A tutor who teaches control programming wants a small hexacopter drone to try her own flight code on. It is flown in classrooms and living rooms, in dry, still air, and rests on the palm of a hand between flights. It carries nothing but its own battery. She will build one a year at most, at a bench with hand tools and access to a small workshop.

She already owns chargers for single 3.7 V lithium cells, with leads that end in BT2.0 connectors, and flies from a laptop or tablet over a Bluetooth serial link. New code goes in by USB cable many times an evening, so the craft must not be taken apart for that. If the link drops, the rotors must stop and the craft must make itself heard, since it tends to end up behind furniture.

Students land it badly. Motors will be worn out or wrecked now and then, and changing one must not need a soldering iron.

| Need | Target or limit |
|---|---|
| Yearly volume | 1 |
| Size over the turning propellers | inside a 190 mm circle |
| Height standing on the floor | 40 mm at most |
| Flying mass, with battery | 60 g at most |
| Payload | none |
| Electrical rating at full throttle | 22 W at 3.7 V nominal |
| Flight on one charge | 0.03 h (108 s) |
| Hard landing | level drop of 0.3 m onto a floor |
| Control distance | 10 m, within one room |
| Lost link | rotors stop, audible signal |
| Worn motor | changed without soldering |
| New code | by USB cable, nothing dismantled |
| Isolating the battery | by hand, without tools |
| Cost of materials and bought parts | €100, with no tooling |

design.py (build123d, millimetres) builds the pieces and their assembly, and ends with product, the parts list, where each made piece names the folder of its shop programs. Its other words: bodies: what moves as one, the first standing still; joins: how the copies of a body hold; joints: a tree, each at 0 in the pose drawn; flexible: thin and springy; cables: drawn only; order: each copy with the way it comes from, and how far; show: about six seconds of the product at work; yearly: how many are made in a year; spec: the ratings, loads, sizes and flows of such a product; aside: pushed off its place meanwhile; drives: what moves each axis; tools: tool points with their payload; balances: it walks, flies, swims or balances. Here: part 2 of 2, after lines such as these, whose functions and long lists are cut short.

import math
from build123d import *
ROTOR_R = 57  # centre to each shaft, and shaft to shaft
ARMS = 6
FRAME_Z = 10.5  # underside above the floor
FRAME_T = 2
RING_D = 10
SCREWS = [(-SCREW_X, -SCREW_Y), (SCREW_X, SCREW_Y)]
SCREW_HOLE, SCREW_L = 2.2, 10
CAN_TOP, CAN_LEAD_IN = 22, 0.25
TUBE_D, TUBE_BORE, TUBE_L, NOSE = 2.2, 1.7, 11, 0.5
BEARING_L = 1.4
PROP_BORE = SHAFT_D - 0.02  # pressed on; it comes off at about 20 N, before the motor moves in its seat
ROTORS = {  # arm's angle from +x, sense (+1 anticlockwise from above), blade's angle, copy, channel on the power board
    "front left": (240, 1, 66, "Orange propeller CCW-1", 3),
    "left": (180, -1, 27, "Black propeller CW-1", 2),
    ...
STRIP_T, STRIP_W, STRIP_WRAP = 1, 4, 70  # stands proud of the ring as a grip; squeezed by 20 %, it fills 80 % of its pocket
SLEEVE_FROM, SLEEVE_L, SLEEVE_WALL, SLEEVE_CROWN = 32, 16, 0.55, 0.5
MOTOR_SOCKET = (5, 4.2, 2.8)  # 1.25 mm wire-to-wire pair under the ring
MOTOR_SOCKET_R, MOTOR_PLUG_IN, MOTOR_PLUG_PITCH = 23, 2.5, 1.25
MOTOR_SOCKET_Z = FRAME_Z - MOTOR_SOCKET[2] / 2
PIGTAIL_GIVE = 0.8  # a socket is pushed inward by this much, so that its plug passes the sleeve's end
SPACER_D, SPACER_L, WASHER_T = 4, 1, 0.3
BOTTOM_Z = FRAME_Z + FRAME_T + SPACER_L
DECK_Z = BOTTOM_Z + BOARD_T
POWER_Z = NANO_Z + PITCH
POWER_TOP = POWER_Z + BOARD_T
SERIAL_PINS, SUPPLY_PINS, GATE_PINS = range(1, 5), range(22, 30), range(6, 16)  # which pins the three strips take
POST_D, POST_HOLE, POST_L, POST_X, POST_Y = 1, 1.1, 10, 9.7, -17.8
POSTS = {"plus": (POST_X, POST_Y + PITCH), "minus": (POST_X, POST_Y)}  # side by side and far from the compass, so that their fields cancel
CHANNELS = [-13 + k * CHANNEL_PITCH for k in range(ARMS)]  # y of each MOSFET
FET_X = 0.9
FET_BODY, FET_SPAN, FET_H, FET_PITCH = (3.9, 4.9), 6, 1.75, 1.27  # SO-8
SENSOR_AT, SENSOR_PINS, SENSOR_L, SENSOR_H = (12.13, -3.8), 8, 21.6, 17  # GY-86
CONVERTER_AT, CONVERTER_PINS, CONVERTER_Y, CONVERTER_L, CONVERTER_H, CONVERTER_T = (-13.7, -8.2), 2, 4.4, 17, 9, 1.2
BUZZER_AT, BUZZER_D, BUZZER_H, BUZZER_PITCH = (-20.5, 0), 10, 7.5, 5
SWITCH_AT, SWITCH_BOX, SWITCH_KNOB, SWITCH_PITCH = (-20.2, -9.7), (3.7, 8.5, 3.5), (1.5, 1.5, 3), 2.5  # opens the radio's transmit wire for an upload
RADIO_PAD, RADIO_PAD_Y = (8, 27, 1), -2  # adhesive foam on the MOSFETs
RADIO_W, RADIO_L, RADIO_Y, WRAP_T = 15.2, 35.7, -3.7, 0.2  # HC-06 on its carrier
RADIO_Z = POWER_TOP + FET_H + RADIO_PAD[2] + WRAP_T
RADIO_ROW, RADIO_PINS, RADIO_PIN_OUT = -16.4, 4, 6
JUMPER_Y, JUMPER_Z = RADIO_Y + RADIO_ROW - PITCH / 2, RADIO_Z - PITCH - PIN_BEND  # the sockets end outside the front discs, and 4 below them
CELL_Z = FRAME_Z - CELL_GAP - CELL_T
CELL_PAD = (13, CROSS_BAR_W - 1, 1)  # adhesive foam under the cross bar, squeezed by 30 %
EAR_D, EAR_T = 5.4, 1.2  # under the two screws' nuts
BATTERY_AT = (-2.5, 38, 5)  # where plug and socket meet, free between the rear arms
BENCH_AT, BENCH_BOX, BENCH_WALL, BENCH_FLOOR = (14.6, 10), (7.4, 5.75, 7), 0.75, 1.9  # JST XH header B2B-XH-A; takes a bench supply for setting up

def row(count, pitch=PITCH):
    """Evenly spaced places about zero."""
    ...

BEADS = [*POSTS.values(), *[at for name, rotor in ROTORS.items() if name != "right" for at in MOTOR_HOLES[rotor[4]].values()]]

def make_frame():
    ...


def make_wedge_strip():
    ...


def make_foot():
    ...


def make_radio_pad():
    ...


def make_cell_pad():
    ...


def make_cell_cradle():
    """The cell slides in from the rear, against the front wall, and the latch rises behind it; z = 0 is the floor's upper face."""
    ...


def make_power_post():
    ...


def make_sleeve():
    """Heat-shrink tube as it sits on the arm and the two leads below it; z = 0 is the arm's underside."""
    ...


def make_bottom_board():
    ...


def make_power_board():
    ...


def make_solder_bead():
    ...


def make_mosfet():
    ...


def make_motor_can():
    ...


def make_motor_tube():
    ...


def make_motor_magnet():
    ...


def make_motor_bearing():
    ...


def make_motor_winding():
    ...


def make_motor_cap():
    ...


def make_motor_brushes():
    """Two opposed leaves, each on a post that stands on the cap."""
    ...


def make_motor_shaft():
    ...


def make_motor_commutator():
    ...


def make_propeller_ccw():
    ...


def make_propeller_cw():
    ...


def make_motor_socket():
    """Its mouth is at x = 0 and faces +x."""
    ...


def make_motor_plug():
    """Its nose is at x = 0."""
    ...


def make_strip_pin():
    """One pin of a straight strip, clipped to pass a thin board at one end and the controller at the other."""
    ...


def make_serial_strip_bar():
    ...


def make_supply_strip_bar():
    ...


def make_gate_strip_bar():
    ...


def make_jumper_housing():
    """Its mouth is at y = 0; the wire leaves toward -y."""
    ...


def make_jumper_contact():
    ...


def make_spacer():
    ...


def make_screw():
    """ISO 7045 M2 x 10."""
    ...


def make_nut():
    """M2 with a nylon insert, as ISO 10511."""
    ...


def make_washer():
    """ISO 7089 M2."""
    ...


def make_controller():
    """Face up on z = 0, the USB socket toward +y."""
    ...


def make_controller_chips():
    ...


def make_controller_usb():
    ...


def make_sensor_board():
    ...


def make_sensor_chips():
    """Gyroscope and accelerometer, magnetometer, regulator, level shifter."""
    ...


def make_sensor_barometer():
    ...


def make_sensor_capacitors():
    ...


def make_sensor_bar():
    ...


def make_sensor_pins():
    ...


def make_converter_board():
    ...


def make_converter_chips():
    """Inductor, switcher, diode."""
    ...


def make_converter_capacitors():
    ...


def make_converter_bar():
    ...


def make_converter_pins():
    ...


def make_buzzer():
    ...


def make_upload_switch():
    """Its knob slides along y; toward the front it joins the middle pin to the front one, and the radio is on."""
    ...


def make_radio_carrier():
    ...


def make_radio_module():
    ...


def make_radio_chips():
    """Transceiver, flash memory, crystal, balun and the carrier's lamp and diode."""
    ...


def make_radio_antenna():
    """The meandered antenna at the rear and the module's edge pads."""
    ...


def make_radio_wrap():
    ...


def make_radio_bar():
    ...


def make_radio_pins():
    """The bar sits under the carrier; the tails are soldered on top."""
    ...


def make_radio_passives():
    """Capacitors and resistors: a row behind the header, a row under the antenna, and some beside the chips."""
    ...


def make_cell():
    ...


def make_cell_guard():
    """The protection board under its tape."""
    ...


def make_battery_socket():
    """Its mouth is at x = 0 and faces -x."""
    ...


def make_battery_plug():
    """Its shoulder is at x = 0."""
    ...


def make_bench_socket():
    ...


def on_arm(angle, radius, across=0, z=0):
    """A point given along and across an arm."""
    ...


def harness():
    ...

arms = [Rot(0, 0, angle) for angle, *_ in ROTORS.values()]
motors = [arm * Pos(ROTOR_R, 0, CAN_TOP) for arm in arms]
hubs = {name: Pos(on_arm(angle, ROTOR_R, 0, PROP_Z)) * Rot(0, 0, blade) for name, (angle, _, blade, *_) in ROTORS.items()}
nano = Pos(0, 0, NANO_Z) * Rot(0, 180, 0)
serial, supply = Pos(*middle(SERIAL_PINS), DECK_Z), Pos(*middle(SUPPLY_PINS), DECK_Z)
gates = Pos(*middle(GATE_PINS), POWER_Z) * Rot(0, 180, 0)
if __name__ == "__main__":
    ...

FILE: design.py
    sensor, converter = Pos(*SENSOR_AT, DECK_Z), Pos(*CONVERTER_AT, DECK_Z)
    radio = Pos(0, RADIO_Y, RADIO_Z)
    radio_header = Plane((0, RADIO_Y + RADIO_ROW, RADIO_Z), x_dir=(0, -1, 0), z_dir=(0, 0, -1)).location
    jumpers = [Pos(x, JUMPER_Y, JUMPER_Z) * Rot(0, turn, 0) for x, turn in zip(row(RADIO_PINS), (0, 0, 180, 180))]
    socket_mouth = MOTOR_SOCKET_R + MOTOR_SOCKET[0]

    can, inner_tube, magnet, bearing = make_motor_can(), make_motor_tube(), make_motor_magnet(), make_motor_bearing()
    cap, brushes, shaft = make_motor_cap(), make_motor_brushes(), make_motor_shaft()
    winding, commutator = make_motor_winding(), make_motor_commutator()
    ccw, cw = make_propeller_ccw(), make_propeller_cw()
    strip, foot, sleeve = make_wedge_strip(), make_foot(), make_sleeve()
    motor_socket, motor_plug = make_motor_socket(), make_motor_plug()
    spacer, screw, washer, nut = make_spacer(), make_screw(), make_washer(), make_nut()
    post, mosfet, bead = make_power_post(), make_mosfet(), make_solder_bead()
    pin, housing, contact = make_strip_pin(), make_jumper_housing(), make_jumper_contact()

    assembly = Compound(children=[
        Pos(0, 0, FRAME_Z) * make_frame(),  # Frame-1
        *[arm * Pos(ROTOR_R, 0, FRAME_Z) * Rot(0, 0, 180 - STRIP_WRAP / 2) * strip for arm in arms],  # Wedge strip
        *[arm * Pos(ROTOR_R, 0, 0) * foot for arm in arms],  # Foot
        *[arm * Pos(SLEEVE_FROM, 0, FRAME_Z) * sleeve for arm in arms],  # Arm sleeve
        *[arm * Pos(socket_mouth, 0, MOTOR_SOCKET_Z) * motor_socket for arm in arms],  # Motor socket
        *[arm * Pos(socket_mouth - MOTOR_PLUG_IN, 0, MOTOR_SOCKET_Z) * motor_plug for arm in arms],  # Motor plug
        *[motor * can for motor in motors],  # Motor can
        *[motor * inner_tube for motor in motors],  # Motor tube
        *[motor * magnet for motor in motors],  # Motor magnet
        *[motor * Pos(0, 0, z) * bearing for motor in motors for z in (NOSE, BEARING_L - TUBE_L)],  # Motor bearing
        *[motor * cap for motor in motors],  # Motor cap
        *[motor * brushes for motor in motors],  # Motor brushes
        *[motor * shaft for motor in motors],  # Motor shaft
        *[motor * winding for motor in motors],  # Motor winding
        *[motor * commutator for motor in motors],  # Motor commutator
        hubs["front left"] * ccw,  # Orange propeller CCW-1
        hubs["front right"] * cw,  # Orange propeller CW-1
        *[hubs[name] * ccw for name in ("rear left", "right")],  # Black propeller CCW
        *[hubs[name] * cw for name in ("left", "rear right")],  # Black propeller CW
        *[Pos(*at, FRAME_Z + FRAME_T) * spacer for at in SCREWS],  # Spacer
        *[Pos(*at, DECK_Z) * screw for at in SCREWS],  # Screw
        *[Pos(*at, FRAME_Z - EAR_T - WASHER_T) * washer for at in SCREWS],  # Washer
        *[Pos(*at, FRAME_Z - EAR_T - WASHER_T) * Rot(180, 0, 0) * nut for at in SCREWS],  # Nut
        Pos(0, 0, BOTTOM_Z) * make_bottom_board(),  # Bottom board-1
        serial * make_serial_strip_bar(),  # Serial strip bar-1
        supply * make_supply_strip_bar(),  # Supply strip bar-1
        gates * make_gate_strip_bar(),  # Gate strip bar-1
        *[place * Pos(0, y) * pin for place, pins in ((serial, SERIAL_PINS), (supply, SUPPLY_PINS), (gates, GATE_PINS)) for y in row(len(pins))],  # Strip pin
        nano * make_controller(),  # Controller-1
        nano * make_controller_chips(),  # Controller chips-1
        nano * make_controller_usb(),  # Controller USB socket-1
        *[Pos(*at, (BOTTOM_Z + POWER_TOP - POST_L) / 2) * post for at in POSTS.values()],  # Power post
        Pos(0, 0, POWER_Z) * make_power_board(),  # Power board-1
        *[Pos(FET_X, y, POWER_TOP) * mosfet for y in CHANNELS],  # Motor MOSFET
        *[Pos(*at, POWER_TOP) * bead for at in BEADS],  # Solder bead
        sensor * make_sensor_board(),  # Sensor module-1
        sensor * make_sensor_chips(),  # Sensor chips-1
        sensor * make_sensor_barometer(),  # Sensor barometer-1
        sensor * make_sensor_capacitors(),  # Sensor capacitors-1
        sensor * make_sensor_bar(),  # Sensor header bar-1
        sensor * make_sensor_pins(),  # Sensor header pins-1
        converter * make_converter_board(),  # Boost converter-1
        converter * make_converter_chips(),  # Converter chips-1
        converter * make_converter_capacitors(),  # Converter capacitors-1
        converter * make_converter_bar(),  # Converter header bar-1
        converter * make_converter_pins(),  # Converter header pins-1
        Pos(*BUZZER_AT, DECK_Z) * make_buzzer(),  # Buzzer-1
        Pos(*SWITCH_AT, DECK_Z) * make_upload_switch(),  # Upload switch-1
        Pos(FET_X / 2, RADIO_PAD_Y, POWER_TOP + FET_H) * make_radio_pad(),  # Radio pad-1
        radio * make_radio_carrier(),  # Radio carrier-1
        radio * make_radio_module(),  # Radio module-1
        radio * make_radio_chips(),  # Radio chips-1
        radio * make_radio_passives(),  # Radio passives-1
        radio * make_radio_antenna(),  # Radio antenna-1
        radio * make_radio_wrap(),  # Radio wrap-1
        radio_header * make_radio_bar(),  # Radio header bar-1
        radio_header * make_radio_pins(),  # Radio header pins-1
        *[jumper * housing for jumper in jumpers],  # Jumper housing
        *[jumper * contact for jumper in jumpers],  # Jumper contact
        Pos(0, 0, CELL_Z) * make_cell(),  # Cell-1
        Pos(0, 0, CELL_Z) * make_cell_guard(),  # Cell protection-1
        Pos(0, 0, CELL_Z) * make_cell_cradle(),  # Cell cradle-1
        Pos(0, 0, FRAME_Z - CELL_PAD[2]) * make_cell_pad(),  # Cell pad-1
        Pos(*BATTERY_AT) * make_battery_socket(),  # Battery socket-1
        Pos(*BATTERY_AT) * make_battery_plug(),  # Battery plug-1
        Pos(*BENCH_AT, DECK_Z) * make_bench_socket(),  # Bench socket-1
    ])


# ================================================================ product
def unit(name, parts):
    """The pieces of one bought unit, each (material, finish, grams)."""
    return {piece: {"bought": name, "material": material, "finish": finish, "grams": grams} for piece, (material, finish, grams) in parts.items()}


def copies(piece, count=ARMS):
    return [f"{piece}-{k + 1}" for k in range(count)]


def first(pieces):
    return [f"{piece}-1" for piece in pieces]


MOTOR = unit("coreless motor 6 x 15, shaft 0.8, 3.7 V, 50000 rpm, 0.8 A, in handed pairs: red and blue leads clockwise, black and white anticlockwise", {
    "Motor can": ("steel, nickel plated", "nickel", 0.68), "Motor tube": ("brass", "nickel", 0.12), "Motor magnet": ("NdFeB", "nickel", 0.5),
    "Motor bearing": ("sintered bronze", "bronze", 0.01), "Motor cap": ("PBT", "black plastic", 0.03), "Motor brushes": ("silver alloy", "silver", 0.007),
    "Motor shaft": ("stainless steel", "steel", 0.08), "Motor winding": ("copper in epoxy", "copper", 0.3), "Motor commutator": ("silver on PBT", "brass", 0.03)})
CONTROLLER = unit("Arduino Nano controller module, ATmega328P, 5 V", {
    "Controller": ("FR4", "#1d3f8f paint", 2.9), "Controller chips": ("epoxy", "black plastic", 1.3), "Controller USB socket": ("steel", "tin", 0.8)})
SENSOR = unit("GY-86 sensor module: gyroscope, accelerometer, magnetometer, barometer, 5 V", {
    "Sensor module": ("FR4", "#2a3a78 paint", 1.2), "Sensor chips": ("epoxy", "black plastic", 0.2), "Sensor barometer": ("stainless steel", "steel", 0.1),
    "Sensor capacitors": ("ceramic", "#d9b45a plastic", 0.1), "Sensor header bar": ("PBT", "black plastic", 0.15), "Sensor header pins": ("brass", "tin", 0.25)})
CONVERTER = unit("boost converter module, 3.7 V to 5 V, 0.2 A", {
    "Boost converter": ("FR4", "#b8282c paint", 0.5), "Converter chips": ("ferrite, epoxy", "dark grey plastic", 0.2), "Converter capacitors": ("tantalum", "#c99a5b plastic", 0.2),
    "Converter header bar": ("PBT", "black plastic", 0.05), "Converter header pins": ("brass", "tin", 0.06)})
RADIO = unit("HC-06 Bluetooth serial module on carrier, 5 V, in clear wrap", {
    "Radio carrier": ("FR4", "#6f8583 paint", 1.6), "Radio module": ("FR4", "#64795a paint", 0.7), "Radio chips": ("epoxy", "#4a4640 plastic", 0.5),
    "Radio passives": ("ceramic", "#cdbf9c plastic", 0.03), "Radio antenna": ("copper", "gold", 0.05),
    "Radio wrap": ("PET", "clear", 0.35), "Radio header bar": ("PBT", "black plastic", 0.08), "Radio header pins": ("brass", "tin", 0.2)})
CELL = unit("lithium polymer flight cell 651730, 3.7 V, 240 mAh, 25C (6 A, 12 A in bursts), with 8 A protection board and thermistor", {
    "Cell": ("foil pouch, lithium polymer", "silver foil", 6.5), "Cell protection": ("circuit board under polyimide tape", "yellow tape", 0.5)})
STRIPS = unit("break-away pin strip, 2.54 mm pitch, pins clipped", {
    "Serial strip bar": ("PBT", "black plastic", 0.08), "Supply strip bar": ("PBT", "black plastic", 0.16), "Gate strip bar": ("PBT", "black plastic", 0.2),
    "Strip pin": ("brass", "tin", 0.022)})
STRIP_PINS = copies("Strip pin", len(SERIAL_PINS) + len(SUPPLY_PINS) + len(GATE_PINS))
LOWER_PINS, UPPER_PINS = STRIP_PINS[:-len(GATE_PINS)], STRIP_PINS[-len(GATE_PINS):]
PROPELLERS = {f"{colour} propeller {hand}": {"bought": f"two-blade toy quadcopter propeller 53 mm, bore {PROP_BORE:.2f}, {hand}, {colour.lower()}", "material": "PP", "finish": finish, "grams": 0.25}
              for colour, finish in (("Orange", "#ff8a4a plastic"), ("Black", "black plastic")) for hand in ("CW", "CCW")}
NUMBERS = range(1, ARMS + 1)
OUTWARD = [list(on_arm(angle, 1)) for angle, *_ in ROTORS.values()]
ABOVE, BELOW = [0, 0, 1], [0, 0, -1]
# The motor gives 0.69 mN m an ampere (50,000 rpm free at 3.7 V) through 1.9 ohm, as its 12 g on a 40 mm propeller at 0.8 A implies.
# A propeller lifts 15 g for 0.76 mN m at 19,000 rpm. At 57 g hover takes 0.75 A and 1.1 W of heat a motor; 11 g a rotor take 0.84 A.
# Through 0.1 ohm of cell and leads, full throttle lifts 85 g at 4.0 V and 77 g at 3.7 V; with warm windings 69 g, and 64 g at 3.5 V.
RATED_TORQUE, STALL_TORQUE, FULL_SPEED = 0.0005, 0.0013, 19000 * 6  # N m at 0.8 A, N m at 1.9 A, degrees a second on a full cell
LANDING = 16  # N on each foot after a drop of 0.3 m at 52 g; 5 % more at 57 g


def motor_copies(n):
    return [f"{piece}-{n}" for piece in MOTOR if piece != "Motor bearing"] + [f"Motor bearing-{2 * n - 1}", f"Motor bearing-{2 * n}"]


def spin(turns, seconds, extra=lambda angle, sense: 0):
    return {"move": {f"{name} rotor": 360 * sense * (turns + extra(angle, sense)) for name, (angle, sense, *_) in ROTORS.items()}, "seconds": seconds, "steady": True}


product = {
    "name": "Hexacopter",
    "yearly": 1,
    "pieces": {
        "Frame": {"folder": "frame", "material": "FR4", "finish": "black plastic"},  # its routed edges are broken and inked black by hand
        "Wedge strip": {"folder": "wedge_strip", "material": "rubber EPDM", "finish": "black rubber"},
        "Foot": {"folder": "foot", "material": "TPU", "finish": "clear"},
        "Bottom board": {"folder": "bottom_board", "material": "FR4", "finish": "#a5803f plastic"},
        "Power board": {"folder": "power_board", "material": "FR4", "finish": "#b8744a plastic"},
        "Power post": {"folder": "power_post", "material": "copper", "finish": "copper"},
        "Radio pad": {"folder": "radio_pad", "material": "foam", "finish": "white foam"},
        "Cell pad": {"folder": "cell_pad", "material": "foam", "finish": "black foam"},
        "Cell cradle": {"folder": "cell_cradle", "material": "PA12", "finish": "black plastic"},
        **MOTOR, **PROPELLERS, **CONTROLLER, **SENSOR, **CONVERTER, **RADIO, **CELL, **STRIPS,
        **unit("single crimp socket 2.54 mm on jumper wire", {"Jumper housing": ("PBT", "black plastic", 0.06), "Jumper contact": ("phosphor bronze", "tin", 0.06)}),
        "Arm sleeve": {"bought": "heat-shrink tube 8 mm, 2:1, 16 long", "material": "polyolefin", "finish": "#262222 plastic", "grams": 0.14, "flexible": True},
        "Motor socket": {"bought": "wire-to-wire socket, 2 poles, 1.25 mm, 2 A on 28 AWG, with pigtail", "material": "PA6", "finish": "black plastic", "grams": 0.07},
        "Motor plug": {"bought": "keyed plug, 2 poles, 1.25 mm, 2 A on 28 AWG", "material": "PA6", "finish": "black plastic", "grams": 0.04},
        "Motor MOSFET": {"bought": "N-channel MOSFET Si4162DY, SO-8, logic level, 30 V, 14 A", "material": "epoxy", "finish": "black plastic", "grams": 0.08},
        "Buzzer": {"bought": "magnetic buzzer 10 x 7.5, 5 V, 30 mA", "material": "PBT", "finish": "black plastic", "grams": 1},
        "Upload switch": {"bought": "slide switch, 1 pole, 2 ways, 8.5 x 3.7 x 3.5, 3 pins 2.5 apart", "material": "steel", "finish": "tin", "grams": 0.4},
        "Solder bead": {"bought": "solder SAC305, cored wire", "material": "tin-silver-copper solder", "finish": "tin", "grams": 0.01},
        "Battery socket": {"bought": "BT2.0 battery socket, 2 poles, keyed, 9 A, 15 A in bursts, on a 22 AWG pigtail", "material": "PA6", "finish": "white plastic", "grams": 0.3},
        "Battery plug": {"bought": "BT2.0 battery plug, 2 poles, keyed, 9 A, 15 A in bursts", "material": "PA6", "finish": "white plastic", "grams": 0.25},
        "Bench socket": {"bought": "JST XH header B2B-XH-A, 2 poles, 2.5 mm, top entry, 3 A", "material": "PA6", "finish": "white plastic", "grams": 0.25},
        "Spacer": {"bought": "round spacer M2 x 1, bore 2.2, outside 4, nylon", "material": "PA6", "finish": "black plastic", "grams": 0.01},
        "Screw": {"bought": f"ISO7045 M2x{SCREW_L}"},  # tightened to 0.05 N m, which the nylon spacer bears
        "Washer": {"bought": "ISO7089 M2"},
        "Nut": {"bought": "ISO10511 M2"},
    },
    "bodies": {"frame": ["Frame-1"], **{f"{name} rotor": [f"Motor shaft-{n}", f"Motor winding-{n}", f"Motor commutator-{n}", rotor[3]] for n, (name, rotor) in zip(NUMBERS, ROTORS.items())}},
    "joints": [{"name": f"{name} rotor", "type": "hinge", "on": "frame", "moves": f"{name} rotor", "at": list(on_arm(angle, ROTOR_R, 0, CAN_TOP)), "axis": ABOVE}
               for name, (angle, *_) in ROTORS.items()],
    "drives": [{"joint": f"{name} rotor", "by": [f"Motor can-{n}", f"Motor shaft-{n}"], "rated": RATED_TORQUE, "peak": STALL_TORQUE, "speed": FULL_SPEED}
               for n, name in zip(NUMBERS, ROTORS)],
    "tools": [{"on": "Frame-1", "at": [0, 0, FRAME_Z], "payload_kg": 0}],  # it carries only its own cell
    "balances": True,
    # Feet and strips are glued with polyurethane cement, a 6 mm pin through ring and foot centring them. The motors are only wedged, and pull out upward.
    "joins": [
        *[join for n, rotor in zip(NUMBERS, ROTORS.values()) for join in (
            [f"Foot-{n}", "Frame-1", "glue"], [f"Wedge strip-{n}", "Frame-1", "glue"], [f"Foot-{n}", f"Motor can-{n}", "press"],
            [rotor[3], f"Motor shaft-{n}", "press"], [f"Arm sleeve-{n}", "Frame-1", "crimp"],
            [f"Motor plug-{n}", f"Motor socket-{n}", "press"], [f"Motor MOSFET-{n}", "Power board-1", "solder"])],
        *[[piece, "Bottom board-1", "solder"] for piece in (
            *LOWER_PINS, *first(["Sensor header pins", "Converter header pins", "Buzzer", "Upload switch", "Bench socket"]), *copies("Power post", 2))],
        *[[pin, "Controller-1", "solder"] for pin in STRIP_PINS],
        *[[piece, "Power board-1", "solder"] for piece in (*UPPER_PINS, *copies("Power post", 2), *copies("Solder bead", len(BEADS)))],
        *[["Radio pad-1", fet, "glue"] for fet in copies("Motor MOSFET", ARMS - 1)],
        ["Radio wrap-1", "Radio pad-1", "glue"],
        *[[contact, "Radio header pins-1", "press"] for contact in copies("Jumper contact", RADIO_PINS)],
        ["Cell pad-1", "Frame-1", "glue"], *[[piece, "Cell cradle-1", "snap"] for piece in first(CELL)],
        ["Cell protection-1", "Cell-1", "weld"],  # on the cell's tabs, as sold
        ["Battery plug-1", "Battery socket-1", "press"],
    ],
    # Cell rail: 3.7 V, 4.7 A in hover, 6 A at full throttle, which is ramped; 9 A with all rotors stalled, which trips the cell's 8 A protection.
    #   Cell, battery plug and socket, 22 AWG pair, the two posts beside its ends, power board. Motor current runs under the compass only in pairs, plus beside minus.
    #   Each motor (0.8 A, 1.9 A stalled): plus from that rail, minus through its MOSFET (14 A) with a Schottky diode across it, by pigtail, plug and leads (2 A).
    #   Gates, by the gate strip: D6 front right, D5 right, D3 left, D11 front left, D9 rear right, D10 rear left.
    #   A7 reads the rail through 33 k over 10 k, against the 1.1 V reference: the buzzer warns at 3.2 V under load, and the craft lands at 3.0 V.
    #   The bench socket feeds the rail (1 A, propellers off, cell unplugged) through the thick red wire at the right.
    # Logic rail: 5 V, 0.1 A, from the boost converter (0.2 A), which the red wire at the left feeds from the cell rail.
    #   Controller (25 mA) and sensor module (10 mA; SDA A4, SCL A5) by pins and tracks; radio (35 mA) by the red and dark jumpers,
    #   its data by green (TX, brought to 3.3 V by 1 k over 2 k) and yellow (RX, through the upload switch); buzzer (30 mA) by the seventh MOSFET, whose gate is D12 through the white wire.
    # There are no brakes, encoders or stop button: disarming, a lost link or a tip-over takes the gates low, and the battery plug isolates.
    # The cell is charged off the craft, by the same plug.
    "cables": harness(),
    "order": [
        # The six pigtails are soldered into the power board while it is loose.
        {"group": "power board", "steps": [{"put": ["Power board-1"]}, {"put": copies("Motor MOSFET"), "from": ABOVE, "travel": 10},
                                           {"put": copies("Solder bead", len(BEADS))[len(POSTS):], "from": ABOVE, "travel": 10}]},
        {"group": "controller", "steps": [{"put": first(CONTROLLER)}, {"put": ["Gate strip bar-1", *UPPER_PINS], "from": ABOVE, "travel": 15}]},
        {"group": "stack", "steps": [
            {"put": ["Bottom board-1"]},  # with the battery lead soldered in
            {"put": ["Serial strip bar-1", *LOWER_PINS[:len(SERIAL_PINS)]], "from": ABOVE, "travel": 10},
            {"put": ["Supply strip bar-1", *LOWER_PINS[len(SERIAL_PINS):]], "from": ABOVE, "travel": 10},
            {"put": copies("Power post", 2), "from": ABOVE, "travel": 15},
            {"put": ["@controller"], "from": ABOVE, "travel": 20},
            {"put": ["@power board"], "from": ABOVE, "travel": 20},  # its pigtails are laid into the bay while the right side is still open
            {"put": copies("Solder bead", len(POSTS)), "from": ABOVE, "travel": 10},
            {"put": ["Bench socket-1", "Buzzer-1", "Upload switch-1"], "from": ABOVE, "travel": 15},
            {"put": first(CONVERTER), "from": ABOVE, "travel": 20},
            {"put": first(SENSOR), "from": ABOVE, "travel": 20}]},
        {"put": ["Frame-1"]},
        {"put": ["Cell pad-1"], "from": BELOW, "travel": 10},
        *[{"put": [f"Arm sleeve-{n}"], "from": out, "travel": 35} for n, out in zip(NUMBERS, OUTWARD)],  # still wide, shrunk once the leads are through
        {"put": copies("Foot"), "from": BELOW, "travel": 10},
        {"put": copies("Wedge strip"), "from": ABOVE, "travel": 10},  # down on the foot's rim, which backs it
        *[{"put": motor_copies(n), "from": ABOVE, "travel": 15} for n in NUMBERS],  # plug first, then down on the foot's seat
        {"put": copies("Spacer", 2), "from": ABOVE, "travel": 20},
        {"put": ["@stack"], "from": ABOVE, "travel": 25},  # the sockets of its pigtails and of the battery lead drop through the frame's windows
        {"put": copies("Screw", 2), "from": ABOVE, "travel": 25},
        {"put": copies("Motor socket"), "from": BELOW, "travel": 10},  # still loose on their pigtails, two of which are led round the cradle's ears and under them
        {"put": ["Cell cradle-1"], "from": BELOW, "travel": 15},
        {"put": copies("Washer", 2), "from": BELOW, "travel": 15},
        {"put": copies("Nut", 2), "from": BELOW, "travel": 15},
        *[{"put": [f"Motor plug-{n}"], "path": [[(MOTOR_PLUG_IN + 0.1 - PIGTAIL_GIVE) * v for v in out], [0, 0, -10]],
           "aside": {f"Motor socket-{n}": [-PIGTAIL_GIVE * v for v in out]}} for n, out in zip(NUMBERS, OUTWARD)],  # on the motors' leads
        {"put": ["Radio pad-1"], "from": ABOVE, "travel": 15},
        {"put": first(RADIO), "from": ABOVE, "travel": 15},
        *[{"put": [f"Jumper housing-{n}", f"Jumper contact-{n}"], "from": [0, -1, 0], "travel": 12} for n in range(1, RADIO_PINS + 1)],
        {"put": [rotor[3] for rotor in ROTORS.values()], "from": ABOVE, "travel": 12},
        {"put": first(CELL), "from": [0, 1, 0], "travel": 80},
        {"put": ["Battery socket-1"], "from": [0, 1, 0], "travel": 30},
        {"put": ["Battery plug-1"], "from": [-1, 0, 0], "travel": 8},
    ],
    "show": [spin(1, 1.5), spin(5, 1.5),  # arm, then hover
             spin(9, 1.5, lambda angle, sense: math.sin(math.radians(angle))),  # the rear rotors gain: nose down, forward
             spin(13, 1.5, lambda angle, sense: sense)],  # one sense gains: yaw
    "spec": {"grams": 54, "volts": 3.7, "watts": 22, "run_hours": 0.03,
             "loads": [{"on": "Frame-1", "newtons": LANDING, "way": ABOVE, "at": list(on_arm(0, ROTOR_R - RING_D / 2 + 0.5, 0, FRAME_Z))}]},
}
